**Background**

Builders of grinding cells for iron foundries need a floor-standing six-axis industrial robot with a gripper. It picks up raw castings, holds them against a fixed grinding wheel and sets them down again. The cell builder supplies the controller cabinet and fits 400 robots a year into its cells.

**Goals**

- Carry 400 kg, gripper included, with the wrist centre 2.55 m from the upright turning axis.
- Hold castings of up to 120 kg without play. They are 340 mm wide and have two cored holes of 16 mm in each side, 70 mm apart, with conical mouths.
- Turn through a full circle on the foot, with a mechanical stop beyond it.
- Reach at least 50 degrees/s on the three main axes and 90 degrees/s on the three wrist axes.
- Keep both arm and casting held when power or air fails. A fitter must be able to free one axis at a time, and the robot must still know its position after the mains has been off.
- Let the gripper be exchanged at a stand, and never come loose elsewhere.

**Constraints**

- The fixed foot fits within 1.4 × 1.4 m of floor.
- The complete machine weighs no more than 3.5 t, the limit of the cell builder's crane.
- The tool face follows ISO 9409-1-160-11-M12.
- The cabinet supplies up to 400 V for motors, and 24 V. Air comes at 6 bar through an 8 mm hose.
- Iron grit and sparks reach every outside surface. Gears and bearings must run for years in this.
- The maker is a machine works with a sand foundry. Its largest pieces go over a gantry mill one at a time, and it has no dies for large parts.

## Design

**Loads and lengths**

1. **Arm lengths.** Axis 2 stands 410 mm ahead of axis 1 and 780 mm up. The lower arm is 1,075 mm, the elbow offset 165 mm and the forearm 1,056 mm. With axis 2 at its limit of 85 degrees, reach is 410 + 1,075 sin 85° + √(165² + 1,056²) = 2,550 mm.

2. **Largest load.** The payload weighs 3.92 kN. I place its centre 0.47 m ahead of the tool face and 0.16 m beside the tool axis, where gripper and casting put it. Link masses are estimates: lower arm 320 kg, upper arm 500 kg, wrist 210 kg. At full stretch axis 2 then carries 3.92 × 2.86 + 3.1 × 0.55 + 4.9 × 1.2 + 2.1 × 2.1 = 23.2 kNm.

**Holding up the shoulder**

3. **Springs carry half.** A 48 Nm motor through 300:1 at 86% gives just over 12.3 kNm, about half the need. A motor twice as strong would also need a larger reducer and brake. A counterweight on a 0.5 m lever would weigh 12,600 / (9.81 × 0.5) = 2.6 t, which breaks the mass limit. So a barrel with two nested springs pulls on a pin 190 mm from axis 2. Their rates are 134 and 61 N/mm. At 85 degrees they pull 67 kN on a lever of 188 mm: 12.6 kNm, leaving about 10.6 kNm to the motor. The motor's worst place is near 45 degrees with the forearm level: the load is 19.3 kNm there and the springs give only 42.6 kN × 0.158 m = 6.7 kNm, so 12.6 kNm remain, just above the rating.

4. **Spring steel.** The outer spring, 36 mm wire at 280 mm outside, reaches about 740 MPa. That asks for hot-coiled, preset 51CrV4 with ground ends. Its fatigue life isn't shown: it has to be worked out for swings from 320 to 740 MPa.

**Six drives and a way for the cables**

| Axis | Drive | Need | Rated / peak, kNm |
|---|---|---|---|
| 1 | 126:18 gears, 35:1 | acceleration | 10.1 / 19 |
| 2 | 300:1 | 12.6 kNm | 12.3 / 28 |
| 3 | 42:18 gears, 120:1 | 10 kNm | 11.5 / 24 |
| 4, 5 | three spur stages, 153:1 | 3.92 × √(0.72² + 0.16²) = 2.9 kNm | 2.98 / 4.5 |
| 6 | 121:1 | 3.92 × 0.16 = 0.6 kNm | 1.4 / 2.5 |

5. **Axis 1 is hollow.** A coaxial motor would block the cables, so the motor stands 216 mm to the side. The harness rises through a fixed tube of 110 mm bore. Half a turn over 325 mm twists it by 180 / 0.325 = 554 degrees a metre. Here I use loose cores and thin screened pairs, and the cable jackets begin on the frame. The pairs are good for 570, too close to go without a twist test.

6. **A stop that tips.** A fixed pin would cost part of the full circle. This one tips 18 degrees to either side in its slot. It is 40 mm soft steel and bends in a crash at 10,700 mm³ × 345 MPa / 45 mm = 82 kN. That stops a slow turn, but not the stretched arm with its full payload at 75 degrees/s. Its inertia about axis 1 is 400 × 3.27² + 320 × 0.96² + 500 × 1.61² + 210 × 2.51² = 7,190 kg m², which carries ½ × 7,190 × 1.309² = 6,160 J. At 10,700 mm³ × 345 MPa = 3,690 Nm the pin would have to bend by 6,160 / 3,690 = 1.67 rad, or 96 degrees, and the block slips over it before that.

7. **Elbow motor set lower.** The housing round the forearm reaches down to 8 mm above axis 3. A coaxial motor with its 184 mm flange would need 92 mm there. A spur stage puts it 88 mm lower.

8. **Gears in the wrist.** The forearm cables need a way through the middle of axis 4. Of the cycloidal reducers used here, only the one of axis 1 is open through its middle, and its 540 mm flange is far larger than a wrist about 330 mm high. Spur trains leave the centre free. Eccentric bearing sleeves set the last mesh to 0.05 mm backlash. Axis 6 needs no through-way and gets a compact cycloidal reducer.

**Structure**

9. **Ductile iron castings.** A welded lower arm would need many formed plates, since its elbow joint lies 265 mm further to the side than its shoulder joint; 400 a year repay a pattern. At its waist, 354 × 278 mm with 20 mm walls, it carries about 18 kNm: 18×10⁶ / 2.3×10⁶ mm³ = 8 MPa as a plain box. Rounded corners and the cable window raise this a little, but strength does not limit it.

10. **Joint screws.** Sixteen M16 screws of class 12.9 hold the lower arm to reducer 2. Friction carries 16 × 130 kN × 0.15 × 0.115 m = 36 kNm, above the 28 kNm peak.

**Gripping a raw casting**

11. **Pins, not flat jaws.** Four hardened conical pins seat in the cored holes. Each jaw has an 80 mm cylinder: 5,027 mm² × 0.6 MPa = 3 kN. It clamps with 8 mm of stroke in reserve, so the full force reaches the pins. Two rails per jaw take the weight and moment, and a rocker with two links makes the jaws close on the middle.

12. **Failure of air or power.** Spring locks grip the cylinder rods when their valve drops. The tool changer is spring-locked and gets release air only at its stand. Springs close the brake of every motor.

**Grit, current and memory**

13. Shaft seals, O-rings and sealed covers close the gear rooms. The outer bearings that run in grease have seals and nipples. Under the rear step sit the sockets, six brake buttons and a battery-fed board that counts motor turns with the mains off. The buttons free a brake only with the cabinet's service key.

**How the pieces are made**

- Main links, shoulder cover, balancer barrel, ears, rod eye, guide and piston: sand-cast ductile iron, generally with 1.5 degrees draft and 3 mm stock on machined faces. Large ones also need clamping holes and resting faces.
- Gear covers, caps and lids: sand-cast A356.
- Gears: 16MnCr5, hobbed and case-hardened; wrist flanks are ground. Necks beside the pinion teeth let the hob run out.
- Eye and jaw pins, rod, trunnion and sleeves: turned 42CrMo4, with bearing seats and seal tracks ground. The stop pin is soft S355.
- Gripper box: laser-cut S235, welded, with the jaw seats milled afterwards in one holding.
- Plates, guards and brackets: cut steel, bent where needed.
- Cable guard: one small PP moulding.
- Static gaskets: cut NBR and foam.
- Bought: motors, cycloidal reducers, bearings, seals, dampers, cylinders, rails, valves and tool changer.

**Order of assembly and service**

1. Fit reducer 1 under the frame, bolt on the base, then set both on the floor plate over two locating sleeves.
2. Fit motor 1, reducer 2, its cover, motor 2 and the lower arm.
3. Close the balancer in a press. Two jack screws hold the piston forward while the eye pin goes in; the same screws serve for removal.
4. Build the upper arm and wrist on the bench, then bolt them on.
5. Draw in the harnesses, close the covers and fill with oil.
6. Add tool changer and gripper.

The wrist harness unplugs under the rear cap. Oil plugs and grease nipples are reached from outside.

**Check against the brief**

- Payload 400 kg: to be tested in the working cycle. The motors can't hold it without end in every pose: near 45 degrees axis 2 needs 12.6 kNm against 12.3, and axes 4 and 5 need 2.9 of their 2.98 kNm before the hand's own weight. Question to the buyer: may the cell avoid long holds in these poses with the full 400 kg? If not, these axes need stronger motors or, on axis 2, stronger springs. The 360 kg of gripper and casting leave axis 2 with 19.3 − 0.39 × 2.55 − 6.7 = 11.6 kNm, and axes 4 and 5 with 3.53 × 0.74 = 2.6 kNm, before the push of the wheel. Both must still be checked with that push and with the links and hand as weighed.
- Reach 2.55 m: met, 2,550 mm.
- Castings of 120 kg: within the payload, since a gripper of about 240 kg makes 360 kg in all. The grip and its freedom from play are to be tested.
- Full circle with stop: the circle is met, ±180 degrees. The stop is there, but misses holding the stretched, fully loaded arm at full speed.
- Speeds: 60 to 75 and 100 to 160 degrees/s by ratio, at about 2,500 to 3,200 rpm. Rated torque at 60 degrees/s on axis 2 would need 15 kW from a 7.5 kW motor, so each motor's heating over the duty cycle must be worked out before release, then tested.
- Holding, single release, position memory: provided; to be tested. The brakes' torque isn't specified yet; on axis 2 it must exceed 12,600 / 300 = 42 Nm.
- Exchange at a stand: provided for; to be tested with the cell's stand, which must supply the release air.
- Foot: met, 1,260 × 1,260 mm with step.
- Mass: met by estimate, 3.03 t with floor plate and gripper.
- Tool face and supplies: met, with eleven M12 threads and a dowel hole on a 160 mm circle; 400 V motors, 24 V controls and an 8 mm inlet for air at 6 bar.
- Life in grit: to be tested, once the life of gears and bearings under the working loads has been worked out.
- 400 a year: to be tested; the frame, lower arm and arm housing set the pace, since they are machined one at a time. Their hours on the gantry mill still have to be added up.

**Trade-offs still open**

- Axis 2 depends on its springs. Near 45 degrees they leave its motor slightly more than the continuous rating, and heavier links would add to that. The peak rating of 28 kNm covers it for a time; how long the motor may hold there needs a test, and the buyer's answer on long holds isn't in yet.
- The controller must keep the gripper off the frame. Whether they meet depends on several axes together, which no stop on a single axis can sense. So I give the cell builder a barred space round frame, balancer and foot, to be set in the controller for gripper and casting: an upright cylinder round axis 1, 1 m in radius and 1.2 m high from the floor. If that limit fails, they can still strike the robot. So the cell builder must confirm that the controller's limit is safety-rated.
- The tool hose hangs low and bends tightly at the extremes of axes 4 and 5. Its smallest bend radius must be worked out, and the hose rerouted if it would kink.
- The air hose through axis 1 lasts only if its twist spreads over its whole run. Trials must show this before release; otherwise it needs a swivel.

**Dampers too weak for a runaway arm**

The dampers of axes 2 and 3 stop a slow arm only while motor or brake still carries its weight, and never one at full speed; if controller limits and brakes fail, arm and casting could strike someone beyond the end of travel. The need for a stop that holds then is missed. At full stretch the inertia about axis 2 is 400 × 2.86² + 320 × 0.55² + 500 × 1.2² + 210 × 2.1² = 5,015 kg m², which at 60 degrees/s carries ½ × 5,015 × 1.047² = 2,750 J. Even if the damper gave way by half its 70 mm, it would have to push with 2,750 / 0.035 = 79 kN on average, before weight and motor add to it. The two M16 screws of a backing block hold 2 × 130 kN × 0.15 = 39 kN by friction. At full stretch the weight that the springs leave presses on the damper of axis 2 with 10.6 kNm / 0.252 m = 42 kN, so without its brake even a slow arm can shift the block.

Before release, dampers, backing blocks and lugs must be made strong enough to stop the fully loaded arm at full speed, with the reach of 2.55 m kept. So must the stop of axis 1, with the full circle kept. For both axes the size and travel of the dampers, the hold of the blocks and the section of the lugs have to be worked out. The model still has the weak dampers, backing blocks, lugs and stop pin.

design.py (build123d, millimetres) builds the pieces and their assembly, and ends with product, the parts list, where each made piece names the folder of its shop programs. Its other words: bodies: what moves as one, the first standing still; joins: how the copies of a body hold; joints: a tree, each at 0 in the pose drawn; stops: copies that meet at the end of a range; loops: pins that close a linkage; couples: gears, screws, belts and cables; followers: pushed along until they touch; springs: their two ends; order: each copy with the way it comes from, and how far; show: about six seconds of the product at work; stands: false if it is held, hung or bolted down; mounted: what a wall, door or bench holds; pushed: stays until it is moved on; yearly: how many are made in a year; spec: the ratings, loads, sizes and flows of such a product; drives: what moves each axis; tools: tool points with their payload; harnesses: wires and cables with their ends, holds and runs, cut to length. Part 1 of 6:

FILE: design.py
"""Six-axis industrial robot for 400 kg at 2.55 m, with the gripper that holds castings to a grinder.

Each link has its own frame: x forward, y to the robot's left, z up.
"""
import functools
import math
from bisect import bisect
from dataclasses import dataclass
from itertools import accumulate

from build123d import *


# ---------------------------------------------------------------- axes
SHOULDER = (410, 780)  # axis 2: ahead of axis 1, above the underside of the base
LOWER_ARM = 1075
ELBOW_OFFSET = 165
FOREARM = 1056
HAND = 250
POSE = (85, 7, -14, -10, 71, -69)
RANGES = ((-180, 180), (-60, 85), (-180, 60), (-300, 300), (-100, 100), (-360, 360))
SPEEDS = (75, 60, 60, 100, 100, 160)

# ---------------------------------------------------------------- shop sizes
STOCK = 3  # on cast faces that are machined
DRAFT = 1.5
PLAY = 0.04  # comes off a pilot or a running shaft
GRIP = 0.04  # goes on a shaft that is pressed in
SHRINK = 0.07  # goes on a shaft under a wheel that is shrunk on
SEAT, LARGE_SEAT = 0.02, 0.06  # go on a bearing journal (m5; n6 from 120 across), and come off its bore (N7; P7)
ALLOY_SEAT = 0.04  # comes off a bearing's bore in aluminium, which grows more when warm
END_PLAY = 0.3  # of a gear shaft between its roller bearings
REAMING = 0.3  # stock on the diameter
GASKET, GASKET_GAP = 1, 0.8  # as cut, as squeezed
FOAM, FOAM_GAP = 5, 3  # the same, of the foam that seals on faces as cast
PILOT = 4  # depth of a centring recess
PITCH = {3: 0.5, 4: 0.7, 5: 0.8, 6: 1, 8: 1.25, 10: 1.5, 12: 1.75, 16: 2, 20: 2.5, 24: 3, 36: 3}
CLEAR = {3: 3.4, 4: 4.5, 5: 5.5, 6: 6.6, 8: 9, 10: 11, 12: 13.5, 16: 17.5, 20: 22, 24: 26}  # ISO 273
SINK = {6: 11, 8: 15, 10: 18, 12: 20, 16: 26}  # counterbores for ISO 4762
CAP_HEAD = {3: (5.5, 2.5), 4: (7, 3), 5: (8.5, 4), 6: (10, 5), 8: (13, 6), 10: (16, 8), 12: (18, 10), 16: (24, 14), 20: (30, 17)}
DOWEL, TOOL_DOWEL, WHEEL_DOWEL = (10, 30), (12, 28), (16, 100)  # ISO 2338
SOCKET_PLUG, LARGE_PLUG = (10, 1, 8), (12, 1.5, 10)  # DIN 906: thread, pitch, long
GAUGE_SEAT, OIL_WAY, GREASE_WAY = (8, 10), 8, 5
SPOT_FACE = (22, 1.5)  # under the sealing ring of an oil plug, ISO 9974-1: across, deep
CLAMP_HOLE, CLAMP_SINK = 9, 10  # across; depth of its sinking
POINT = 0.3  # of a twist drill, in diameters
CENTRE = ((0, 0),)
UP = (Align.CENTER, Align.CENTER, Align.MIN)
DOWN = (Align.CENTER, Align.CENTER, Align.MAX)


# ---------------------------------------------------------------- places and patterns
def spot(way, level, at=(0, 0)):
    """A point by its level along an axis and its two other coordinates, in the order x, y, z."""
    u, v = at
    return Vector({"X": (level, u, v), "Y": (u, level, v), "Z": (u, v, level)}[way[-1]])


def sign(way):
    return -1 if way[0] == "-" else 1


def seat(way, level, at=(0, 0), turn=0):
    """The place of something that stands on that level with its own z along way."""
    return Location(Plane(spot(way, level, at), spot(way, 0, (1, 0)), spot(way, sign(way)))) * Rot(0, 0, turn)


def polar(radius, angle, centre=(0, 0)):
    return (centre[0] + radius * math.cos(math.radians(angle)), centre[1] + radius * math.sin(math.radians(angle)))


def bolt_circle(diameter, count, centre=(0, 0)):
    return [polar(diameter / 2, (k + 0.5) * 360 / count, centre) for k in range(count)]


def paired(*points):
    """Each point and its mirror image in the first coordinate's axis."""
    return [(u, side * v) for u, v in points for side in (1, -1)]


def heading(a, b):
    return math.degrees(math.atan2(b[1] - a[1], b[0] - a[0]))


def oblong(u0, u1, v0, v1, radius):
    return [(u1 - radius, v0 + radius, radius), (u1 - radius, v1 - radius, radius),
            (u0 + radius, v1 - radius, radius), (u0 + radius, v0 + radius, radius)]


def belt(circles, inset=0):
    """The outline that a belt takes anticlockwise round circles (u, v, radius); a negative radius is a hollow."""
    circles = [(u, v, r - inset) for u, v, r in circles]
    if len(circles) == 1:
        return Pos(*circles[0][:2]) * Face(Wire.make_circle(circles[0][2]))
    spans = list(zip(circles, circles[1:] + circles[:1]))
    normals = [heading(a, b) - math.degrees(math.acos((a[2] - b[2]) / math.dist(a[:2], b[:2]))) for a, b in spans]
    edges = []
    for k, (a, b) in enumerate(spans):
        wrap = (normals[k] - normals[k - 1]) % 360 - (360 if a[2] < 0 else 0)
        edges.append(Edge.make_three_point_arc(*(polar(a[2], normals[k - 1] + wrap * f, a) for f in (0, 0.5, 1))))
        edges.append(Edge.make_line(polar(a[2], normals[k], a), polar(b[2], normals[k], b)))
    return Face(Wire(edges))


def round_the_rim(circles, inset, count):
    """Screw places at even steps along an outline."""
    line = belt(circles, inset).outer_wire()
    return [(round(p.X), round(p.Y)) for p in (line @ (k / count) for k in range(count))]


# ---------------------------------------------------------------- solid features
def pad(axis, start, end, circles, edge=0, draft=DRAFT, inset=0):
    """An outline drawn from one level to another with draft, its far edge rounded."""
    way = ("+" if end > start else "-") + axis
    place, high = seat(way, start), abs(end - start)
    if Plane(place).y_dir.dot(spot(way, 0, (0, 1))) < 0:
        circles = [(u, -v, r) for u, v, r in reversed(circles)]
    with BuildPart() as solid:
        if min(r for u, v, r in circles) > 0:
            extrude(belt(circles, inset), high, taper=draft)
        else:
            loft([belt(circles, inset), Pos(0, 0, high) * belt(circles, inset + high * math.tan(math.radians(draft)))], ruled=True)
        if edge:
            fillet(solid.faces().sort_by(Axis.Z)[-1].edges(), edge)
    return place * solid.part


def broken(profile):
    """A profile of (diameter, level) with the chamfers that its third numbers give."""
    points = []
    for k, (d, z, *size) in enumerate(profile):
        if not size:
            points.append((d, z))
            continue
        for other in (profile[k - 1], profile[(k + 1) % len(profile)]):
            share = size[0] / math.hypot((other[0] - d) / 2, other[1] - z)
            points.append((d + (other[0] - d) * share, z + (other[1] - z) * share))
    return points


def turned(profile, axis="Z", at=(0, 0), radii=False):
    """A profile of (diameter, level, corner) revolved; corners are chamfers, or radii on castings."""
    with BuildPart() as solid:
        with BuildSketch(Plane.XZ) as half:
            Polygon(*[(p[0] / 2, p[1]) for p in (profile if radii else broken(profile))], align=None)
            for d, z, *size in profile if radii else ():
                if size:
                    fillet(half.vertices().sort_by_distance((d / 2, z, 0))[0], size[0])
        revolve(axis=Axis.Z)
    return seat("+" + axis, 0, at) * solid.part


def cast_round(profile, axis="Z", at=(0, 0)):
    """A solid of revolution from its outside alone, with rounded corners."""
    return turned([(0, profile[0][1]), *profile, (0, profile[-1][1])], axis, at, radii=True)


def ring(bore_d, outside, z0, z1):
    return turned([(bore_d, z0), (outside, z0), (outside, z1), (bore_d, z1)])


def folded(flat, thick, bends):
    """A flat blank folded along lines across x: (middle of the bend, angle), at a radius of one thickness."""
    place, start, legs = Location(), -2000, []
    for middle, angle in bends:
        half = math.radians(abs(angle)) * 1.38 * thick / 2
        leg = extrude(flat & Pos((start + middle - half) / 2, 0) * Rectangle(middle - half - start, 4000), thick, dir=(0, 0, 1))
        pivot = (middle - half, 0, 2 * thick if angle > 0 else -thick)
        knee = revolve(leg.faces().group_by(Axis.X)[-1], Axis(pivot, (0, -angle, 0)), abs(angle))
        legs += [place * leg, place * knee]
        place = place * Pos(pivot) * Rot(0, -angle, 0) * Pos(-middle - half, 0, -pivot[2])
        start = middle + half
    return [*legs, place * extrude(flat & Pos(start + 1000, 0) * Rectangle(2000, 4000), thick, dir=(0, 0, 1))]


# ---------------------------------------------------------------- machined features
@dataclass
class Cut:
    """A machined feature. way is the side that it opens to; top and to are the levels of its mouth and floor."""
    kind: str
    name: str
    way: str
    top: float
    to: float
    d: float = 0
    at: tuple = CENTRE
    inner: float = 0  # the opening that is there already
    cored: bool = False
    lead: float = 0
    pitch: float = 0  # in a reamed hole, the stock for the reamer
    through: bool = False
    outline: tuple = ()

    @property
    def depth(self):
        return abs(self.top - self.to)

    @property
    def tap_drill(self):
        return round(self.d - self.pitch, 1)


def drill_point(d):
    """On mill and lathe, drills over 25 mm are flat."""
    return POINT * d if d <= 25 else 0


def facing(name, way, level, d, inner=0, at=CENTRE, high=STOCK + 1):
    return Cut("face", name, way, level + sign(way) * high, level, d, at, inner)


def joint_face(name, way, level, outline, width):
    return Cut("rim", name, way, level + sign(way) * (STOCK + 1), level, width, outline=outline)


def flat(name, way, top, to, u0, u1, v0, v1):
    return Cut("flat", name, way, top, to, outline=list(dict.fromkeys(oblong(u0, u1, v0, v1, 10))))


def bore(name, way, top, to, d, inner=0, at=CENTRE, cored=False, lead=1):
    return Cut("bore", name, way, top, to, d, at, inner, cored, lead)


def counterbores(name, way, top, to, size, at):
    return bore(name, way, top, to, SINK[size], at=at, lead=0)


def journal(name, way, top, to, d, outside):
    return Cut("journal", name, way, top, to, outside, inner=d, lead=1)


def recess(name, way, top, to, inner, d, at=CENTRE):
    return Cut("recess", name, way, top, to, d, at, inner)


def back_face(name, way, level, d, through_d, at=CENTRE):
    return Cut("back", name, way, level, level - sign(way) * 8, d, at, through_d)


def holes(name, way, top, to, d, at, through=True):
    return Cut("hole", name, way, top, to, d, at, through=through)


def tapped(name, way, top, size, depth, at, through=False, pitch=0):
    return Cut("tap", name, way, top, top - sign(way) * depth, size, at, pitch=pitch or PITCH[size], through=through)


def reamed(name, way, top, d, depth, at, through=False):
    return Cut("ream", name, way, top, top - sign(way) * depth, d, at, pitch=REAMING, through=through)


def oil_holes(way, top, depth, at):
    """The threads of the oil plugs, and their seats."""
    return [tapped("oil plugs", way, top, 12, depth, at, through=True, pitch=1.5),
            facing("oil plug seats", way, top - sign(way) * SPOT_FACE[1], SPOT_FACE[0], at=at)]


def plug_holes(name, way, top, at, plug=SOCKET_PLUG):
    return tapped(name, way, top, plug[0], plug[2] + 1, at, pitch=plug[1])


def grease_port(way, top, at, to, d=GREASE_WAY):
    """The thread of a grease nipple or of a vent plug, and the way from it to that level"""
    return [plug_holes("grease port", way, top, [at]), holes("grease way", way, top, to, d, [at], through=False)]


def dowel_holes(name, way, top, dowel, at, spare=0):
    """Half a dowel deep in the piece that keeps it, and by spare deeper in the other."""
    return reamed(name, way, top, dowel[0], dowel[1] / 2 + spare, at)


def gauge_seat(axis, way, top, at):
    """Both links of an axis have one: the gauge pins that are set in them line up when it stands at zero"""
    return reamed(f"gauge seat of axis {axis}", way, top, *GAUGE_SEAT, [at])


def clamp_holes(way, top, to, at, sunk=0):
    """Holes by which a casting is screwed to the machine table; sunk to that diameter where they lie in a machined face."""
    return Cut("clamp", "clamping holes", way, top, to, CLAMP_HOLE, at, inner=sunk, through=True)


def cutter(cut):
    """What one feature takes away, with its mouth on z = 0."""
    d, deep = cut.d, cut.depth
    if cut.kind == "bore" and cut.lead:
        return turned([(0, 0), (d + 2 * cut.lead, 0), (d, -cut.lead), (d, -deep), (0, -deep)])
    if cut.kind == "journal":
        return turned([(cut.inner - 2 * cut.lead, 0), (d, 0), (d, -deep), (cut.inner, -deep), (cut.inner, -cut.lead)])
    if cut.kind == "line_bore":
        return turned([(0, 0), (d, 0), (d, -deep), (0, -deep - POINT * d)])
    if cut.kind == "clamp" and cut.inner:
        cone = CLAMP_SINK + POINT * (cut.inner - d)
        return turned([(0, 0), (cut.inner, 0), (cut.inner, -CLAMP_SINK), (d, -cone), (d, cone - deep),
                       (cut.inner, CLAMP_SINK - deep), (cut.inner, -deep), (0, -deep)])
    if cut.kind == "ream" and not cut.through:
        return turned([(0, 0), (d, 0), (d, -deep), (cut.tap_drill, -deep), (0, -deep - drill_point(cut.tap_drill))])
    if cut.kind == "tap" and not cut.through:
        core, end = cut.tap_drill, -deep - 2 * cut.pitch
        return turned([(0, 0), (d, 0), (d, -deep), (core, -deep), (core, end), (0, end - drill_point(core))])
    if cut.kind == "hole" and not cut.through:
        return turned([(0, 0), (d, 0), (d, -deep), (0, -deep - drill_point(d))])
    return ring(cut.inner if cut.kind == "recess" else 0, d, -deep, 0)


def machine(cuts, places=(Location(),)):
    """Takes the features out of the part that is being built, one after another; holes are repeated at those places."""
    for cut in cuts:
        if cut.outline:
            tools = pad(cut.way[1], cut.to, cut.top, cut.outline, draft=0, inset=-2 if cut.kind == "rim" else 0)
        else:
            tool = cutter(cut)
            tools = [place * seat(cut.way, cut.top, at) * tool for place in places for at in cut.at]
        add(tools, mode=Mode.SUBTRACT, clean=False)


# ---------------------------------------------------------------- sculpted bodies
def section(x, y0, y1, z0, z1, n, mid, slope):
    """The outline across x: y0 to y1 wide at the parting mid, z0 to z1 high, n its fullness above and below."""
    y, half, edges = (y0 + y1) / 2, (y1 - y0) / 2, []
    for high, power in zip((z1 - mid, z0 - mid), n):
        lean = min(slope * abs(high), 0.6 * half)
        turns = [k * math.pi / 400 for k in range(401)]
        rise = [abs(math.sin(t)) ** (2 / power) if 0 < k < 400 else 0 for k, t in enumerate(turns)]
        fine = [Vector(x, y + (half - lean * r) * math.copysign(abs(math.cos(t)) ** (2 / power), math.cos(t)), mid + high * r)
                for t, r in zip(turns, rise)]
        run = [0, *accumulate((b - a).length for a, b in zip(fine, fine[1:]))]
        spots = [(bisect(run, s := run[-1] * k / 16) - 1, s) for k in range(1, 16)]
        points = [fine[0], *(fine[i] + (fine[i + 1] - fine[i]) * ((s - run[i]) / (run[i + 1] - run[i])) for i, s in spots), fine[-1]]
        ways = [Vector(0, -lean, way * high).normalized() * (run[-1] / 16) for way in (1, -1)]
        edges.append(Edge.make_spline(points, ways, parameters=list(range(17)), scale=False))
    return Wire(edges)


def even(rows, count=32):
    """Rows at even steps, on curves that pass through the given ones and never overshoot them."""
    steps = [math.hypot(b[0] - a[0], max(abs(v - u) for u, v in zip(a[1:5], b[1:5]))) for a, b in zip(rows, rows[1:])]
    rates = [[(v - u) / h for u, v in zip(a, b)] for a, b, h in zip(rows, rows[1:], steps)]
    slopes = [rates[0], *([2 * p * q / (p + q) if p * q > 0 else 0 for p, q in zip(a, b)] for a, b in zip(rates, rates[1:])), rates[-1]]
    out = []
    for i in range(count):
        s, k = i * sum(steps) / (count - 1), 0
        while k < len(steps) - 1 and s > steps[k]:
            s, k = s - steps[k], k + 1
        t, h = s / steps[k], steps[k]
        out.append([(1 + 2 * t) * (1 - t) ** 2 * a + t * (1 - t) ** 2 * h * p + t * t * (3 - 2 * t) * b + t * t * (t - 1) * h * q
                    for a, b, p, q in zip(rows[k], rows[k + 1], slopes[k], slopes[k + 1])])
    return out


def limb(rows, mid, plane, wall=0):
    """A smooth solid through rows (along, across from, to, high from, to, fullness above, below); with wall, its hollow."""
    rows = even([(x, y0 + wall, y1 - wall, z0 + wall, z1 - wall, *n) for x, y0, y1, z0, z1, *n in rows])
    slope = math.tan(math.radians(DRAFT))
    return Solid.make_loft([plane * section(*r[:5], r[5:], min(mid, r[4] - 25), slope) for r in rows])


def dome(circles, levels, peak, wall=0):
    """An outline in x and z that shrinks toward a peak through levels (y, share of its size); with wall, its hollow."""
    wires = []
    for k, (y, share) in enumerate(levels):
        small = [(peak + (u - peak) * share, v * share, r * share) for u, v, r in circles]
        wires.append(Plane.XZ.offset(wall * (k + 1) / len(levels) - y) * belt(small, wall).outer_wire())
    return Solid.make_loft(wires)


# ---------------------------------------------------------------- gears
@dataclass(frozen=True)
class Gear:
    module: float
    teeth: int
    shift: float
    z0: float
    z1: float
    pressure_angle: float = 20
    relief: float = 0  # ground off each flank at z0, running out at z1; too small to draw

    @property
    def tip(self):
        return self.module * (self.teeth + 2 + 2 * self.shift)

    @property
    def thinning(self):
        return 0.02 * self.module


ARM_PINION = Gear(3, 18, 0, 63, 97)  # levels from the motor's flange
TURN_GEAR = Gear(3, 126, 0, 0, 30)
ELBOW_GEAR = Gear(3, 42, 0, 0, 30)
WRIST_ANGLE = 25
# The flanks of all three stages are ground after hardening.
WRIST_PINION = Gear(1.25, 16, 0.35, 46, 66, WRIST_ANGLE, relief=0.035)  # overhung: with the relief its teeth bear evenly when it bends under load
FIRST_WHEEL = Gear(1.25, 116, -0.35, 5, 23, WRIST_ANGLE)  # levels from the floor of the gear case, on axes 4 and 5 alike
FIRST_SHAFT = Gear(2, 18, 0.4, 52, 86, WRIST_ANGLE)
SECOND_WHEEL = Gear(2, 90, -0.4, 53, 85, WRIST_ANGLE)
SECOND_SHAFT = Gear(3, 19, 0.4, -12, 53, WRIST_ANGLE)
MAIN_WHEEL = Gear(3, 80, -0.4, -12, 51, WRIST_ANGLE)
MAIN_BACKLASH = 0.05  # as the eccentrics set it; the whole train then has 2.3 minutes of arc
ECCENTRIC_D, ECCENTRIC_THROW, ECCENTRIC_PLAY = 72, 0.1, 0.03
ECCENTRIC_COLLAR, ECCENTRIC_CIRCLE, ECCENTRIC_STEP = (96, 4), 84, 15  # across and thick; of its holes; degrees between them
SECOND_DISH = (120, 81)  # across, level: room in the second wheel for the heads of the eccentric's screws
WHEEL_RECESS, WHEEL_DISH = (196, 252, -14), (200, 10)  # inside, outside, level; across, level
MAIN_SEAT, CAGE_ROOM = 25, (156, 5)  # depth of a main bearing's shoulder; across and deep behind it
CASE_WALL, CASE_RIM, COVER_BOSS, COVER_TOP = 42, 50, 87, 118
HUB_LENGTH, HUB_TOP, WHEEL_DOWEL_TOP = 50, 15, 30  # below and above the floor
WHEEL_DOWEL_DEPTH = WHEEL_DOWEL[1] - WHEEL_DOWEL_TOP - HUB_LENGTH + 1  # of its hole in the driven piece
MAIN_BEARING, FRONT_BEARING = (120, 165, 29), (160, 220, 38)  # 32924, 32932
FIRST_BEARING, SECOND_BEARING = (20, 47, 14), (30, 62, 20)  # NJ 204 and NJ 2206, with the play C3
SLEEVE_BEARING, EYE_BEARING = (150, 190, 20), (40, 90, 38)  # 61830, BS2-2308-2RS
MAIN_SEAL, FRONT_SEAL, SLEEVE_SEAL = (120, 150, 12), (190, 220, 15), (65, 85, 10)  # ISO 6194
REAR_SEAL, TRUNNION_SEAL = (160, 200, 12), (140, 170, 12)  # they close the grease rooms of the two taper bearings outside the oil
SHIM = (120.2, 150, 1)  # DIN 988; its thickness is picked to preload a pair of taper bearings
WHEEL_BORE, WHEEL_SCREW_SEAT, HUB_PILOT = SLEEVE_SEAL[0], 33, MAIN_BEARING[0] + 0.2
WHEEL_HOLES = bolt_circle(94, 12)
WHEEL_DOWELS, TRUNNION_SCREWS = [WHEEL_HOLES[k] for k in (0, 4, 7)], WHEEL_HOLES[1::3]  # the dowels carry the torque, and fit one way only
WHEEL_SCREWS = [at for at in WHEEL_HOLES if at not in WHEEL_DOWELS]
# DIN 6885: shaft, key width, key height, depth in the shaft, key length
FIRST_KEY, SECOND_KEY, TURN_KEY = (25, 8, 7, 4, 16), (40, 12, 8, 5, 24), (150, 12, 8, 5, 24)
ARM_SHANK, WRIST_SHANK = (30, 13, -15), (18, 7.5, -5)  # across, from the axis to the flat, level of its end
SHANK_FLAT = 20


def centres(a, b):
    return a.module * (a.teeth + b.teeth) / 2


MESH_CLOSED = (2 * MAIN_WHEEL.thinning - MAIN_BACKLASH) / (2 * math.tan(math.radians(WRIST_ANGLE)))


def train(motor, angle):
    """The places of motor, first shaft and second shaft round a main wheel; the first shaft lies at angle from the motor."""
    first = polar(centres(WRIST_PINION, FIRST_WHEEL), angle, motor)
    a, b, c = math.hypot(*first), centres(SECOND_SHAFT, MAIN_WHEEL) - MESH_CLOSED, centres(FIRST_SHAFT, SECOND_WHEEL)
    spread = math.degrees(math.acos((a * a + b * b - c * c) / (2 * a * b)))
    return motor, first, polar(b, heading((0, 0), first) - math.copysign(spread, first[0]))


def eccentric(main, second):
    """The middle of the second shaft's eccentrics and the way of their throw, which lies across the line of the mesh."""
    way = heading(main, second) + math.copysign(90, main[1] - second[1])
    return polar(-ECCENTRIC_THROW, way, second), way


def eccentric_screws(at=(0, 0), way=0):
    return [polar(ECCENTRIC_CIRCLE / 2, way + side, at) for side in (0, 180)]


def meshed(gear, at, turn, mate, mate_at):
    """The angle at which mate stands in mesh with a gear that stands at turn."""
    line = heading(at, mate_at)
    return line + 180 + 180 / mate.teeth + (line - turn) * gear.teeth / mate.teeth


def tooth_gaps(gear):
    """All that the hob takes from a blank: involute flanks, with a tooth on +x."""
    m, alpha = gear.module, math.radians(gear.pressure_angle)
    pitch_r = m * gear.teeth / 2
    base_r, root_r, past_r = pitch_r * math.cos(alpha), gear.tip / 2 - 2.25 * m, gear.tip / 2 + 0.05 * m
    thick = m * (math.pi / 2 + 2 * gear.shift * math.tan(alpha)) - gear.thinning

    def half(r):
        roll = math.acos(min(base_r / r, 1))
        return math.degrees(thick / 2 / pitch_r + math.tan(alpha) - alpha - math.tan(roll) + roll)

    low = max(base_r, root_r)
    radii = [root_r] + [low + (past_r - low) * f for f in (0.1, 0.3, 0.6, 1)]
    edges, step = [], 360 / gear.teeth
    for k in range(gear.teeth):
        up = [Vector(polar(r, k * step - half(r))) for r in radii]
        down = [Vector(polar(r, k * step + half(r))) for r in reversed(radii)]
        edges += [Edge.make_spline(up), Edge.make_line(up[-1], down[0]), Edge.make_spline(down),
                  Edge.make_line(down[-1], polar(root_r, (k + 1) * step - half(root_r)))]
    return Pos(0, 0, gear.z0) * Solid.extrude(Face(Wire.make_circle(past_r + 1), [Wire(edges)]), (0, 0, gear.z1 - gear.z0))


def keyway_top(key):
    return key[0] / 2 + key[2] - key[3] + 0.3


def keyseat(key, middle):
    """The pocket in a shaft, on +x."""
    with BuildPart() as pocket:
        with BuildSketch(Plane.YZ.offset(key[0] / 2 - key[3])):
            with Locations((0, middle)):
                SlotOverall(key[4], key[1], rotation=90)
        extrude(amount=key[2])
    return pocket.part


# ---------------------------------------------------------------- bought drives, insides
@dataclass(frozen=True)
class Motor:
    square: float
    corner: float
    length: float
    spigot: float
    screw_circle: float
    shaft: float
    nose: float
    shank: tuple
    screw: int  # in the floor of its hollow shaft

    @property
    def thread_end(self):
        return self.shank[2] - 2.2 * self.screw


@dataclass(frozen=True)
class Reducer:
    """A two-stage cycloidal reducer; levels run from the output face toward the motor."""
    body: float
    flange: float
    high: float
    flange_from: float
    flange_to: float
    carrier: float
    hollow: float
    case_screws: tuple  # circle, count, size
    output_screws: tuple
    pins: int


ARM_MOTOR = Motor(176, 42, 320, 130, 215, 50, 30, ARM_SHANK, 10)
WRIST_MOTOR = Motor(130, 42, 210, 95, 140, 32, 22, WRIST_SHANK, 6)
MOTOR_FLANGE, MOTOR_FOOT, MOTOR_SPIGOT = 184, 20, 5
MOTOR_SEAT, WRIST_MOTOR_FOOT = 162, 12
END_PLATE, END_SCREW = (28, 48, 2), 48  # on the elbow motor: half width, half length, high; from its middle
ARM_SOCKETS, SOCKET_OUT = {"power": (26, (-26, -268)), "resolver": (14, (-26, -310))}, 98  # M23 and M12: across, place
WRIST_SOCKETS, SOCKET_HIGH = {"power": ((18, 14), (-16, 10)), "resolver": ((20, 11), (-16, -10))}, 6  # Mini-Fit and Micro-Fit
REDUCER_1 = Reducer(440, 540, 135, 14, 80, 370, 152, (490, 20, 16), (300, 16, 16), 52)
REDUCER_2 = Reducer(390, 462, 150, 110, 140, 330, 34, (424, 24, 12), (230, 16, 16), 52)
REDUCER_3 = Reducer(350, 440, 125, 35, 65, 296, 44, (400, 24, 12), (230, 16, 16), 48)
REDUCER_6 = Reducer(164, 216, 85, 20, 40, 136, 22, (192, 16, 8), (76, 8, 12), 40)
RATIOS = {1: 35, 2: 300, 3: 120, 6: 121}
O_CORD, O_GROOVE = 3, (4, 2.4)
DAMPER = (36, 20, 8)  # across, high, under the screw's head
ARM_DAMPER, ARM_DAMPER_SCREW = (70, 60, 30), [(22, 0)]  # long, wide, high
DRAIN_PORT, DRAIN_RING = REDUCER_1.output_screws[0] / 2, 9  # from axis 1; across, inside its O-ring
CABLE_CLAMP = (40, 84, 56, 30, 60)  # along the bundle, across, high, to its middle, between the screws

# ---------------------------------------------------------------- floor plate and base
FLOOR_PLATE = (-690, 460, 630, 30)  # rear, front, half width, thick
FLOOR_ANCHORS = paired((300, 585), (-120, 585), (-430, 585), (-620, 505))
FOOT = [(0, 0, 400), (-580, 370, 30), (-580, -370, 30)]
FOOT_TOP, BASE_TOP = 70, 105
BASE_CONE = [(660, 60), (440, 99, 40), (404, 100), (400, BASE_TOP + PILOT + STOCK)]
GUIDED_BOLTS, BOLT_SEAT = paired((-255, 345)), 67
BASE_BOLTS = paired((315, 165), (250, 250), (-315, 320)) + GUIDED_BOLTS
GUIDE_SLEEVE = (CLEAR[24], 36, 15)  # bore, outside, depth in the base
REAR_FACE, BOX_FRONT, BOX_TOP = -610, -400, 176
CHEEK = [(-STOCK, -800, 366, 402), (BOX_TOP + 6, -735, 371, 397)]  # level, rear end, inside, outside
BASE_HOLLOW, BASE_SCREW_SEAT, CHANNEL_TOP = 356, 70, 62
BASE_RELIEF, BASE_RING, RELIEF_TOP = [(0, 0, 340), (-365, 320, 20), (-365, -320, 20)], 200, 30
BASE_CLAMP, CHANNEL_HALF = BOX_FRONT + 25, 58
TUBE_FOOT, TUBE_FOOT_LEVEL = 170, BASE_TOP - 8  # of the cable tube
DRAIN_LEVEL, DRAIN_FACE = 88, 228  # the drain of gearbox 1
HATCH, HATCH_RIM = (-590, -496, -290, 290), 12  # under the step: a hand reaches plugs and battery through it
WINDOW = (290, 32, 143)  # half width, bottom, top
CONNECTOR_PLATE = (315, 10, 165, 3)  # half width, bottom, top, thick
CONNECTOR_SCREWS = [(y, z) for y in (-302, -100, 100, 302) for z in (20, 155)]
STEP_PLATE = (-800, -470, 368, 6)  # rear, front, half width, thick
STEP_OPENING = (-716, 82, 108, 138)  # middle, long, wide, pitch
STEP_SCREWS = paired((-490, 352), (-585, 352))
PANEL_MIDDLE = 88
POWER_SOCKET, SIGNAL_SOCKET, AIR_INLET, EARTH_STUD = (16, PANEL_MIDDLE), (-80, 112), (-80, 60), (110, 50)
EARTH_SHELF, EARTH_SEAT, EARTH_SCREWS = (-558, -498, 256, 345), 133, [(-542, 272), (-514, 272)]  # under the hatch
RING_TERMINAL, EARTH_WASHER, PANEL_SPACER = 1.2, (8.4, 18, 1.6), (6.4, 10)  # thick; bore, across, thick; bore, across
MEASURING_BOARD, BRAKE_BOARD = (160, 96, -198), (170, 50, 190)  # long, wide, place across the plate
BRAKE_BOARD_LEVEL, BATTERY_AT, BOARD_EDGE, STANDOFF = 112, (190, 56), 5, 10
BUTTON_PITCH, BOARD_THICK, BATTERY = 22, 1.6, (76, 38, 74)  # the pack holds two lithium D cells, 34.2 x 61.5 to IEC 60086
SERIAL_PINS, RELEASE_PINS, SERVICE_PINS = ["+24VM", "GND", "TX+", "TX-", "RX+", "RX-", "SCREEN"], ["RELEASE", "0V"], ["SERVICE", "0V"]
MOTOR_AMPS, BRAKE_AMPS = (17, 17, 17, 8, 8, 8), (0.8, 0.8, 0.8, 0.5, 0.5, 0.5)  # without end, at work with the full payload
STOP_ANGLE, STOP_PIN_R, STOP_PIN_D = 99, 338, 40
STOP_HOLDER, STOP_SLOT, STOP_PIVOT, STOP_SCREW = (70, 176, 100), 92, 25, 70  # along the radius, across, high
STOP_AT = polar(STOP_PIN_R, STOP_ANGLE)
STOP_HOLDER_SCREWS = [polar(STOP_SCREW, STOP_ANGLE + side, STOP_AT) for side in (90, -90)]
GAUGE_LUG, GAUGE_LUG_TOP = (298, 150), 205  # radius, angle
ZERO_PLATE = (-345, 38, 160, 150, 3)  # rear, middle, wide, long in the flat, thick
ZERO_PLATE_HOLES, ZERO_PLATE_BENDS = paired((16, 55)), [(42, 90)]
ZERO_PLATE_SCREWS = [(ZERO_PLATE[0] + u, ZERO_PLATE[1] + v) for u, v in ZERO_PLATE_HOLES]
BUTTONS = [(BRAKE_BOARD[2] + (k - 2.5) * BUTTON_PITCH, BRAKE_BOARD_LEVEL + 12) for k in range(6)]


def board_holes(board, centre=(0, 0)):
    return [(centre[0] + a * (board[0] / 2 - BOARD_EDGE), centre[1] + b * (board[1] / 2 - BOARD_EDGE)) for a in (1, 0, -1) for b in (1, -1)]


def resolver_pins(k):
    return ["EXC+", "EXC-", f"SIN{k}", "VMID", f"COS{k}", "VMID", f"PTC{k - 1}", f"PTC{k}", "SCREEN"]


def clamp_screws(at, angle):
    """The two screws of a cable clamp whose bundle runs at that angle."""
    return [polar(CABLE_CLAMP[4] / 2, angle + side, at) for side in (90, -90)]


BOARD_POSTS = board_holes(MEASURING_BOARD, (MEASURING_BOARD[2], PANEL_MIDDLE)) + board_holes(BRAKE_BOARD, (BRAKE_BOARD[2], BRAKE_BOARD_LEVEL))
POWER_SOCKET_HOLES, POWER_CUT_OUT = paired((65, 16), (-65, 16)), (112, 35)  # heavy-duty housing, size 24 B
POWER_SOCKET_SCREWS = [(POWER_SOCKET[0] + u, POWER_SOCKET[1] + v) for u, v in POWER_SOCKET_HOLES]
BATTERY_SCREWS = [(BATTERY_AT[0] + a * 30, BATTERY_AT[1]) for a in (1, -1)]


def base_body():
    with BuildPart() as body:
        add(pad("Z", -STOCK, FOOT_TOP + STOCK, FOOT, edge=12))
        add(cast_round(BASE_CONE))
        add(pad("Z", FOOT_TOP - 10, GAUGE_LUG_TOP, [(*polar(GAUGE_LUG[0], GAUGE_LUG[1] + side), 16) for side in (3, -3)], edge=3))
        add(pad("Z", -STOCK, BOX_TOP, oblong(REAR_FACE - 8, BOX_FRONT, -396, 396, 24), edge=10))
        for side in (1, -1):
            for level, rear, inside, outside in CHEEK:
                with BuildSketch(Plane.XY.offset(level)):
                    with Locations(((rear + STEP_PLATE[1] - level / 10) / 2, side * (inside + outside) / 2)):
                        RectangleRounded(STEP_PLATE[1] - level / 10 - rear, outside - inside, 8)
            loft(ruled=True)
    return body.part


def base_core():
    """The hollow underside, the cable channel and the room for the boards"""
    with BuildPart() as core:
        add(pad("Z", -STOCK, RELIEF_TOP, BASE_RELIEF, edge=10))
        lands = [[(0, 0, BASE_RING)], oblong(BOX_FRONT, BASE_CLAMP + 30, -85, 85, 10), *[[(*at, 36)] for at in BASE_BOLTS + STOP_HOLDER_SCREWS]]
        add([pad("Z", 2 * RELIEF_TOP, -2 * STOCK, land) for land in lands], mode=Mode.SUBTRACT)
        add(cast_round([(BASE_HOLLOW - 4, -40), (BASE_HOLLOW + 4, -STOCK), (BASE_HOLLOW, BASE_SCREW_SEAT - STOCK, 8),
                        (114, BASE_SCREW_SEAT - STOCK, 20), (108, 150)]))
        add(pad("Z", -STOCK, CHANNEL_TOP, oblong(BOX_FRONT - 60, -120, -CHANNEL_HALF, CHANNEL_HALF, 12), edge=8))
        add(pad("Z", -STOCK, BOX_TOP - 14, oblong(REAR_FACE + 18, BOX_FRONT - 18, -336, 336, 20), edge=10))
        add(pad("Z", EARTH_SEAT - 24, EARTH_SEAT + STOCK, oblong(*EARTH_SHELF, 8)), mode=Mode.SUBTRACT)
        add(pad("Z", BOX_TOP - 30, BOX_TOP + 30, oblong(*HATCH, 20)))
        add(pad("X", REAR_FACE - 10, REAR_FACE + 40, oblong(-WINDOW[0], WINDOW[0], WINDOW[1], WINDOW[2], 10), draft=0))
        with BuildSketch(Plane.XY.offset(-STOCK)):
            with Locations((REAR_FACE - 30, 0)):
                Rectangle(60, 680)
        with BuildSketch(Plane.XY.offset(BOX_TOP)):
            with Locations((REAR_FACE - 25, 0)):
                Rectangle(50, 664)
        loft(ruled=True)
    return core.part


BASE_CUTS = [
    clamp_holes("+Z", FOOT_TOP + STOCK, -STOCK, paired((347, 110), (-350, 364)), sunk=24),
    flat("underside", "-Z", -STOCK - 1, 0, -815, 415, -415, 415),
    flat("water drain", "-Z", 0, 4, 165, 415, -12, 12),
    facing("seat of the carrier screws", "-Z", BASE_SCREW_SEAT, 328, 110),
    bore("guide sleeve seats", "-Z", 0, GUIDE_SLEEVE[2], GUIDE_SLEEVE[1], at=GUIDED_BOLTS),
    facing("top", "+Z", BASE_TOP + PILOT, 410, 350),
    bore("carrier pilot", "+Z", BASE_TOP + PILOT, BASE_TOP, REDUCER_1.carrier, 100),
    bore("cable tube seat", "+Z", BASE_TOP, TUBE_FOOT_LEVEL, TUBE_FOOT, 100),
    facing("bolt seats", "+Z", BOLT_SEAT, 52, at=BASE_BOLTS, high=7),
    bore("bolt holes", "+Z", BOLT_SEAT, -0.5, CLEAR[24], at=BASE_BOLTS, lead=0),
    holes("carrier screws", "+Z", BASE_TOP, BASE_SCREW_SEAT, CLEAR[16], bolt_circle(*REDUCER_1.output_screws[:2])),
    facing("seat of the stop holder", "+Z", FOOT_TOP, 186, at=[STOP_AT], high=22),
    tapped("stop holder screws", "+Z", FOOT_TOP, 20, 34, STOP_HOLDER_SCREWS),
    flat("drain notch", "+Z", BASE_TOP - 5, FOOT_TOP + 5, DRAIN_FACE, 310, -16, 16),
    holes("drain", "+Z", BASE_TOP, DRAIN_LEVEL - 5, OIL_WAY, [(DRAIN_PORT, 0)], through=False),
    plug_holes("drain plug", "+X", DRAIN_FACE, [(0, DRAIN_LEVEL)]),
    holes("drain way", "+X", DRAIN_FACE, DRAIN_PORT - 6, SOCKET_PLUG[0] - SOCKET_PLUG[1], [(0, DRAIN_LEVEL)], through=False),
    flat("hatch gasket seat", "+Z", BOX_TOP, BOX_TOP - FOAM_GAP, *[edge + side * (HATCH_RIM + 1) for edge, side in zip(HATCH, (-1, 1, -1, 1))]),
    flat("bare earth seat", "+Z", EARTH_SEAT + STOCK + 1, EARTH_SEAT, EARTH_SHELF[0] - 10, EARTH_SHELF[1] - 3, EARTH_SHELF[2] - 12, HATCH[3] - 5),
    tapped("earth screws", "+Z", EARTH_SEAT, 8, 16, EARTH_SCREWS),
    tapped("zero plate screws", "+Z", FOOT_TOP + STOCK, 8, 16, ZERO_PLATE_SCREWS[:1]),
    tapped("zero plate screw over the channel", "+Z", FOOT_TOP + STOCK, 8, FOOT_TOP + STOCK - CHANNEL_TOP, ZERO_PLATE_SCREWS[1:], through=True),
    tapped("calibration pin", "+Z", GAUGE_LUG_TOP, 8, 16, [polar(*GAUGE_LUG)]),
    tapped("step plate screws", "+Z", BOX_TOP, 8, 16, STEP_SCREWS),
    holes("cable clamp screws", "-Z", CHANNEL_TOP, FOOT_TOP + STOCK, CLEAR[8], clamp_screws((BASE_CLAMP, 0), 0)),
    tapped("connector plate screws", "-X", REAR_FACE, 6, 12, CONNECTOR_SCREWS),
]


def make_base():
    with BuildPart() as base:
        add(base_body())
        add(base_core(), mode=Mode.SUBTRACT)
        machine(BASE_CUTS)
    return base.part


FLOOR_CUTS = [
    clamp_holes("+Z", 0, -FLOOR_PLATE[3], paired((100, 300), (-500, 365))),
    holes("anchors", "+Z", 0, -FLOOR_PLATE[3], CLEAR[20], FLOOR_ANCHORS),
    bore("guide sleeve seats", "+Z", 0, -5, GUIDE_SLEEVE[1], at=GUIDED_BOLTS),
    tapped("base bolts", "+Z", 0, 24, FLOOR_PLATE[3], BASE_BOLTS, through=True),
]


def floor_blank():
    return belt(oblong(FLOOR_PLATE[0], FLOOR_PLATE[1], -FLOOR_PLATE[2], FLOOR_PLATE[2], 20))


def make_floor_plate():
    with BuildPart() as plate:
        extrude(floor_blank(), -FLOOR_PLATE[3])
        machine(FLOOR_CUTS)
    return plate.part


LOCATING_SLEEVE = [(GUIDE_SLEEVE[0], -5), (GUIDE_SLEEVE[1] - PLAY, -5, 1), (GUIDE_SLEEVE[1] - PLAY, GUIDE_SLEEVE[2] - 0.5, 1.5),
                   (GUIDE_SLEEVE[0], GUIDE_SLEEVE[2] - 0.5)]


def make_locating_sleeve():
    with BuildPart() as sleeve:
        add(turned(LOCATING_SLEEVE))
    return sleeve.part


STOP_HOLDER_CUTS = [flat("slot", "+Z", STOP_HOLDER[2], -0.5, -STOP_PIN_D / 2 - 0.5, STOP_PIN_D / 2 + 0.5, -STOP_SLOT / 2, STOP_SLOT / 2),
                    holes("screws", "+Z", STOP_HOLDER[2], 0, CLEAR[20], paired((0, STOP_SCREW))),
                    holes("retaining screw", "+X", STOP_HOLDER[0] / 2, 0, CLEAR[12], [(0, STOP_PIVOT)]),
                    tapped("retaining thread", "-X", -STOP_HOLDER[0] / 2, 12, 18, [(0, STOP_PIVOT)], through=True)]
STOP_PIN = [(0, -18), (STOP_PIN_D, -18, 2), (STOP_PIN_D, 190, 2), (0, 190)]
STOP_PIN_CUTS = [holes("retaining screw", "+X", STOP_PIN_D / 2, -STOP_PIN_D / 2, 12.2, CENTRE)]
STOP_RIM = (STOP_SLOT / 2, STOP_HOLDER[2] - STOP_PIVOT)
STOP_LEAN = math.degrees(math.atan2(*STOP_RIM) - math.asin(STOP_PIN_D / 2 / math.hypot(*STOP_RIM)))


def stop_holder_blank():
    with BuildSketch() as blank:
        RectangleRounded(*STOP_HOLDER[:2], 12)
    return blank.sketch


def make_stop_holder():
    blank = stop_holder_blank()
    with BuildPart() as holder:
        extrude(blank, STOP_HOLDER[2])
        machine(STOP_HOLDER_CUTS)
    return holder.part


def make_stop_pin():
    """Tips from one end of its slot to the other, so that axis 1 has a full turn between its stops; in a crash it bends, at about 85 kN."""
    with BuildPart() as pin:
        add(turned(STOP_PIN))
        machine(STOP_PIN_CUTS)
    return pin.part


def zero_plate_blank():
    rear, y, wide, long, thick = ZERO_PLATE
    with BuildSketch() as blank:
        add(belt(oblong(0, long, -wide / 2, wide / 2, 5)))
        Polygon((long - 12, -y), (long + 1, -y - 5), (long + 1, -y + 5), align=None, mode=Mode.SUBTRACT)  # the zero notch of axis 1
        with Locations(*ZERO_PLATE_HOLES):
            Circle(CLEAR[8] / 2, mode=Mode.SUBTRACT)
    return blank.sketch


def make_zero_plate():
    legs = folded(zero_plate_blank(), ZERO_PLATE[4], ZERO_PLATE_BENDS)
    with BuildPart() as plate:
        add(legs)
    return plate.part


def make_step_plate():
    rear, front, half, thick = STEP_PLATE
    middle, long, wide, pitch = STEP_OPENING
    with BuildPart() as plate:
        with BuildSketch() as outline:
            with Locations(((rear + front) / 2, 0)):
                Rectangle(front - rear, 2 * half)
            fillet(outline.vertices().group_by(Axis.X)[0], 60)
            fillet(outline.vertices().group_by(Axis.X)[-1], 5)
        extrude(amount=thick)
        with BuildSketch() as openings:
            with Locations((middle, 0)), GridLocations(0, pitch, 1, 5):
                Rectangle(long, wide)
            corners = openings.vertices().group_by(Axis.X)[0].sort_by(Axis.Y)
            others = [v for v in openings.vertices() if v not in (corners[0], corners[-1])]
            fillet(others, 18)
            fillet([openings.vertices().sort_by_distance(corners[k])[0] for k in (0, -1)], 55)
            with Locations(*STEP_SCREWS):
                Circle(CLEAR[8] / 2)
        extrude(amount=thick, mode=Mode.SUBTRACT)
    return plate.part


STANDOFF_SHANK, CLINCH_SHANK = 4.2, 5.4
CONNECTOR_CUTS = [reamed(name, "+Z", CONNECTOR_PLATE[3], d, CONNECTOR_PLATE[3], places, through=True) for name, d, places in (
    ("standoffs", STANDOFF_SHANK, BOARD_POSTS), ("clinch nuts", CLINCH_SHANK, POWER_SOCKET_SCREWS), ("earth stud", 6, [EARTH_STUD]))]


def connector_blank():
    half, bottom, top, thick = CONNECTOR_PLATE
    with BuildSketch() as blank:
        add(belt(oblong(-half, half, bottom, top, 6)))
        with Locations(POWER_SOCKET):
            RectangleRounded(*POWER_CUT_OUT, 3, mode=Mode.SUBTRACT)
        for d, places in ((CLEAR[6], CONNECTOR_SCREWS), (25.4, [SIGNAL_SOCKET]), (16.4, [AIR_INLET]), (10, BUTTONS), (CLEAR[4], BATTERY_SCREWS)):
            with Locations(*places):
                Circle(d / 2, mode=Mode.SUBTRACT)
    return blank.sketch


def make_connector_plate():
    """Under the step"""
    blank = connector_blank()
    with BuildPart() as plate:
        extrude(blank, CONNECTOR_PLATE[3])
        machine(CONNECTOR_CUTS)
    return plate.part


def make_panel_gasket():
    half, bottom, top, thick = CONNECTOR_PLATE
    return gasket([oblong(-half, half, bottom, top, 23)], 22, PANEL_SPACER[1], CONNECTOR_SCREWS, eye=10, thick=FOAM)


def make_hatch_gasket():
    return gasket([[(x, y, r + HATCH_RIM) for x, y, r in oblong(*HATCH, 20)]], HATCH_RIM, 6, (), thick=FOAM)


CABLE_TUBE_BORE, CABLE_TUBE_TOP = 110, 352
CABLE_TUBE = [(CABLE_TUBE_BORE, TUBE_FOOT_LEVEL, 2), (TUBE_FOOT + SHRINK, TUBE_FOOT_LEVEL, 0.5), (TUBE_FOOT + SHRINK, BASE_TOP), (MAIN_SEAL[0], BASE_TOP),
              (MAIN_SEAL[0], CABLE_TUBE_TOP, 1.5), (CABLE_TUBE_BORE, CABLE_TUBE_TOP, 2)]
TUBE_GROMMET = [(102, -10, 2), (CABLE_TUBE_BORE + 0.4, -10, 1), (CABLE_TUBE_BORE + 0.4, 0), (133, 0), (138, -1.7), (142, -1.7), (133, 5),
                (102, 5, 4)]  # its lip keeps the grit off the seal


def make_cable_tube():
    """Leads the harness through the oil of gearbox 1"""
    with BuildPart() as tube:
        add(turned(CABLE_TUBE))
    return tube.part


# ---------------------------------------------------------------- frame
TABLE_D, TABLE_TOP, PADS_TOP = 550, 350, 280
PAD_GAP = (26, 30, 100)  # between the stop pads
TABLE_FACE = BASE_TOP + REDUCER_1.flange_to
TURN_GEAR_LEVEL, GEAR_ROOM_TOP = 270, 307
MOTOR_1_AT, MOTOR_1_LEVEL = polar(centres(ARM_PINION, TURN_GEAR), 83), 365
FRAME_INSIDE, WEB_FACE, POST_FACE, DRUM_FACE = 45, 104, 150, 215
DRUM_R, COVER_RECESS, FRAME_REST = 262, 468, 1042
SHOULDER_FACE = 30  # where the lower arm meets the carrier
BALANCER_Y, BALANCER_PIVOT, POST_REAR = -130, (-372, 660), -295
WEB = [(*SHOULDER, DRUM_R - 8), (30, 885, -135), (-150, 715, 30), (-200, 335, 30), (235, 335, 30)]
DRUM = [(*SHOULDER, DRUM_R + 4), (120, 500, -105), (240, 330, 36)]
DRUM_POCKET = [(447, 520, 20), (*SHOULDER, -236), (258, 566, 20), (262, 368, 20)]
WEB_POCKET, POST_POCKET = oblong(-100, 140, 380, 560, 30), oblong(-252, -150, 345, 712, 25)
NEAR_POST = oblong(POST_REAR - STOCK - 2, -122, 300, 752, 30)
FAR_POST = [(-100, 330, 30), (-205, 722, 30), (POST_REAR + 25, 722, 30), (POST_REAR + 25, 330, 30)]
CROSS_BEAM = [(-130, 330, 34), (-215, 385, 34), (-256, 385, 34), (-256, 330, 34)]
EAR_IN, EAR_OUT, EAR_SCREW = 190, 254, 68  # from the balancer's middle
FAR_POST_SIDES = (BALANCER_Y - EAR_IN + 4, BALANCER_Y - EAR_OUT - 6)
FORK_LIFT_BOSSES = [(-250, 365), (-245, 465)]
FORK_LIFT_HOLES = [(x, z) for x in (-145, -250) for z in (715, 660)] + [(-250, 545)]
GUARD_POSTS = [(MOTOR_1_AT[0] + side * 114, z) for z in (597, 510) for side in (1, -1)]
FRAME_CLAMP, FRAME_CLAMP_ANGLE, FRAME_CLAMP_LEVEL = polar(195, -45), -45, 370
WEB_HOLE = (170, 455)
EAR_SCREWS = [(BALANCER_Y + a * (EAR_IN + EAR_OUT) / 2, BALANCER_PIVOT[1] + b * EAR_SCREW) for a in (1, -1) for b in (1, -1)]
STOP_RADIUS, LUG_2, LUG_3, OVERRUN = 252, -60, 150, 1.5
DAMPER_STEP = 18  # degrees from the middle of a damper to the middle of its block, and to that of the lug that meets it
DAMPER_BLOCK_SCREWS, DAMPER_BLOCK_SEAT = paired((243, 19)), 13
FRAME_PLUGS = [(-60, -170), (30, -178)]  # gearbox 1 is filled at one and vented at the other
CHEEK_LEDGE, ZERO_2 = (433, 10), 73  # level and depth of the step under the drum; angle of the gauge seats of axis 2


def dampers(first, last, centre=(0, 0)):
    """The dampers for a lug that sweeps from first to last: the place and turn of each, then those of its backing block."""
    return [((polar(STOP_RADIUS, angle := end + side * (OVERRUN + DAMPER_STEP), centre), angle + side * 90), (centre, angle + side * DAMPER_STEP))
            for end, side in ((first, -1), (last, 1))]


def stop_wedge(angle, centre=(0, 0), grown=0):
    """The outline of a lug or backing block at that angle; each flank lies flat on a damper's end."""
    r = 6
    inner, outer = (STOP_RADIUS + side * (ARM_DAMPER[1] / 2 - r) for side in (-1, 1))
    return [(*polar(ARM_DAMPER[0] / 2 + r, angle + side * (DAMPER_STEP - 90), polar(out, angle + side * DAMPER_STEP, centre)), r + grown)
            for out, side in ((inner, -1), (outer, -1), (outer, 1), (inner, 1))]


def damper_holes(level, places):
    def turned_holes(at, turn, screws):
        return [polar(y, turn + 90, polar(x, turn, at)) for x, y in screws]

    return [tapped("damper screws", "-Y", level, 8, 16, [at for damper, block in places for at in turned_holes(*damper, ARM_DAMPER_SCREW)]),
            tapped("damper block screws", "-Y", level, 16, 24, [at for damper, block in places for at in turned_holes(*block, DAMPER_BLOCK_SCREWS)])]

DAMPERS_2 = dampers(LUG_2 - RANGES[1][1], LUG_2 - RANGES[1][0], SHOULDER)


def frame_body():
    with BuildPart() as body:
        add(cast_round([(TABLE_D, TABLE_FACE - STOCK), (TABLE_D, PADS_TOP), (TABLE_D - 4, PADS_TOP), (TABLE_D - 4, TABLE_TOP, 20)]))
        with Locations((0, 0, PADS_TOP)), PolarLocations(TABLE_D / 2, len(STOP_PADS)):
            Box(*PAD_GAP, align=DOWN, mode=Mode.SUBTRACT)
        add(pad("Y", FRAME_INSIDE, WEB_FACE, WEB, edge=12))
        add(pad("Y", FRAME_INSIDE, DRUM_FACE, DRUM, edge=20) - pad("Y", DRUM_FACE + 1, DRUM_FACE - CHEEK_LEDGE[1], oblong(100, 500, 250, CHEEK_LEDGE[0], 20), draft=15))
        add(pad("Y", FRAME_INSIDE, POST_FACE, NEAR_POST, edge=10))
        add(pad("Y", *FAR_POST_SIDES, FAR_POST, edge=5))
        add(pad("Y", 0, FAR_POST_SIDES[0] - 20, CROSS_BEAM, draft=1.2))
        add(pad("Y", 0, FRAME_INSIDE + 20, CROSS_BEAM))
        x, y = MOTOR_1_AT
        add(pad("Y", y - MOTOR_FLANGE / 2 + 4, y + MOTOR_FLANGE / 2, oblong(x - 93, x + 93, 322, MOTOR_1_LEVEL + STOCK + 5, 12), draft=1.2))
        for at in FORK_LIFT_BOSSES:
            add(pad("Y", POST_FACE - 15, DRUM_FACE - 10, [(*at, 36)], edge=6, draft=3))
        add(pad("Z", TABLE_TOP - 20, FRAME_CLAMP_LEVEL, [(*FRAME_CLAMP, 52)], draft=3))
        with Locations((SHOULDER[0], 0, FRAME_REST)):
            Box(200, 600, 20, align=UP, mode=Mode.SUBTRACT)  # a land to rest on while the underside is milled
    return body.part


def frame_cores():
    """The gear rooms of axes 1 and 2, the pockets behind the cheek and the hollow of the cross beam"""
    recess, pilot = SHOULDER_FACE + REDUCER_2.flange_from + STOCK, REDUCER_1.body - 2 * STOCK
    step = BASE_TOP + REDUCER_1.high + 2 - STOCK
    return [cast_round([(pilot, TABLE_FACE - 110), (pilot, step), (424, step), (424, GEAR_ROOM_TOP, 8), (SLEEVE_BEARING[1] - 2 * STOCK, GEAR_ROOM_TOP),
                        (SLEEVE_BEARING[1] - 2 * STOCK, GEAR_ROOM_TOP + SLEEVE_BEARING[2] - STOCK),
                        (132, GEAR_ROOM_TOP + SLEEVE_BEARING[2] - STOCK), (132, TABLE_TOP), (148, TABLE_TOP), (148, TABLE_TOP + 50, 30)]),
            cast_round([(436, FRAME_INSIDE - 20), (436, recess - 60, 8), (REDUCER_2.body - 6, recess - 60), (REDUCER_2.body - 6, recess),
                        (COVER_RECESS - 10, recess), (COVER_RECESS - 6, DRUM_FACE), (COVER_RECESS - 14, DRUM_FACE + 40)], "Y", SHOULDER),
            pad("Y", FRAME_INSIDE - 10, DRUM_FACE - 24, DRUM_POCKET, edge=10),
            pad("Y", FRAME_INSIDE - 10, WEB_FACE - 36, WEB_POCKET, edge=10),
            pad("Y", FRAME_INSIDE - 10, POST_FACE - 42, POST_POCKET, edge=10) + pad("Y", POST_FACE - 36, FAR_POST_SIDES[1] - 50, CROSS_BEAM, draft=0, inset=26)]
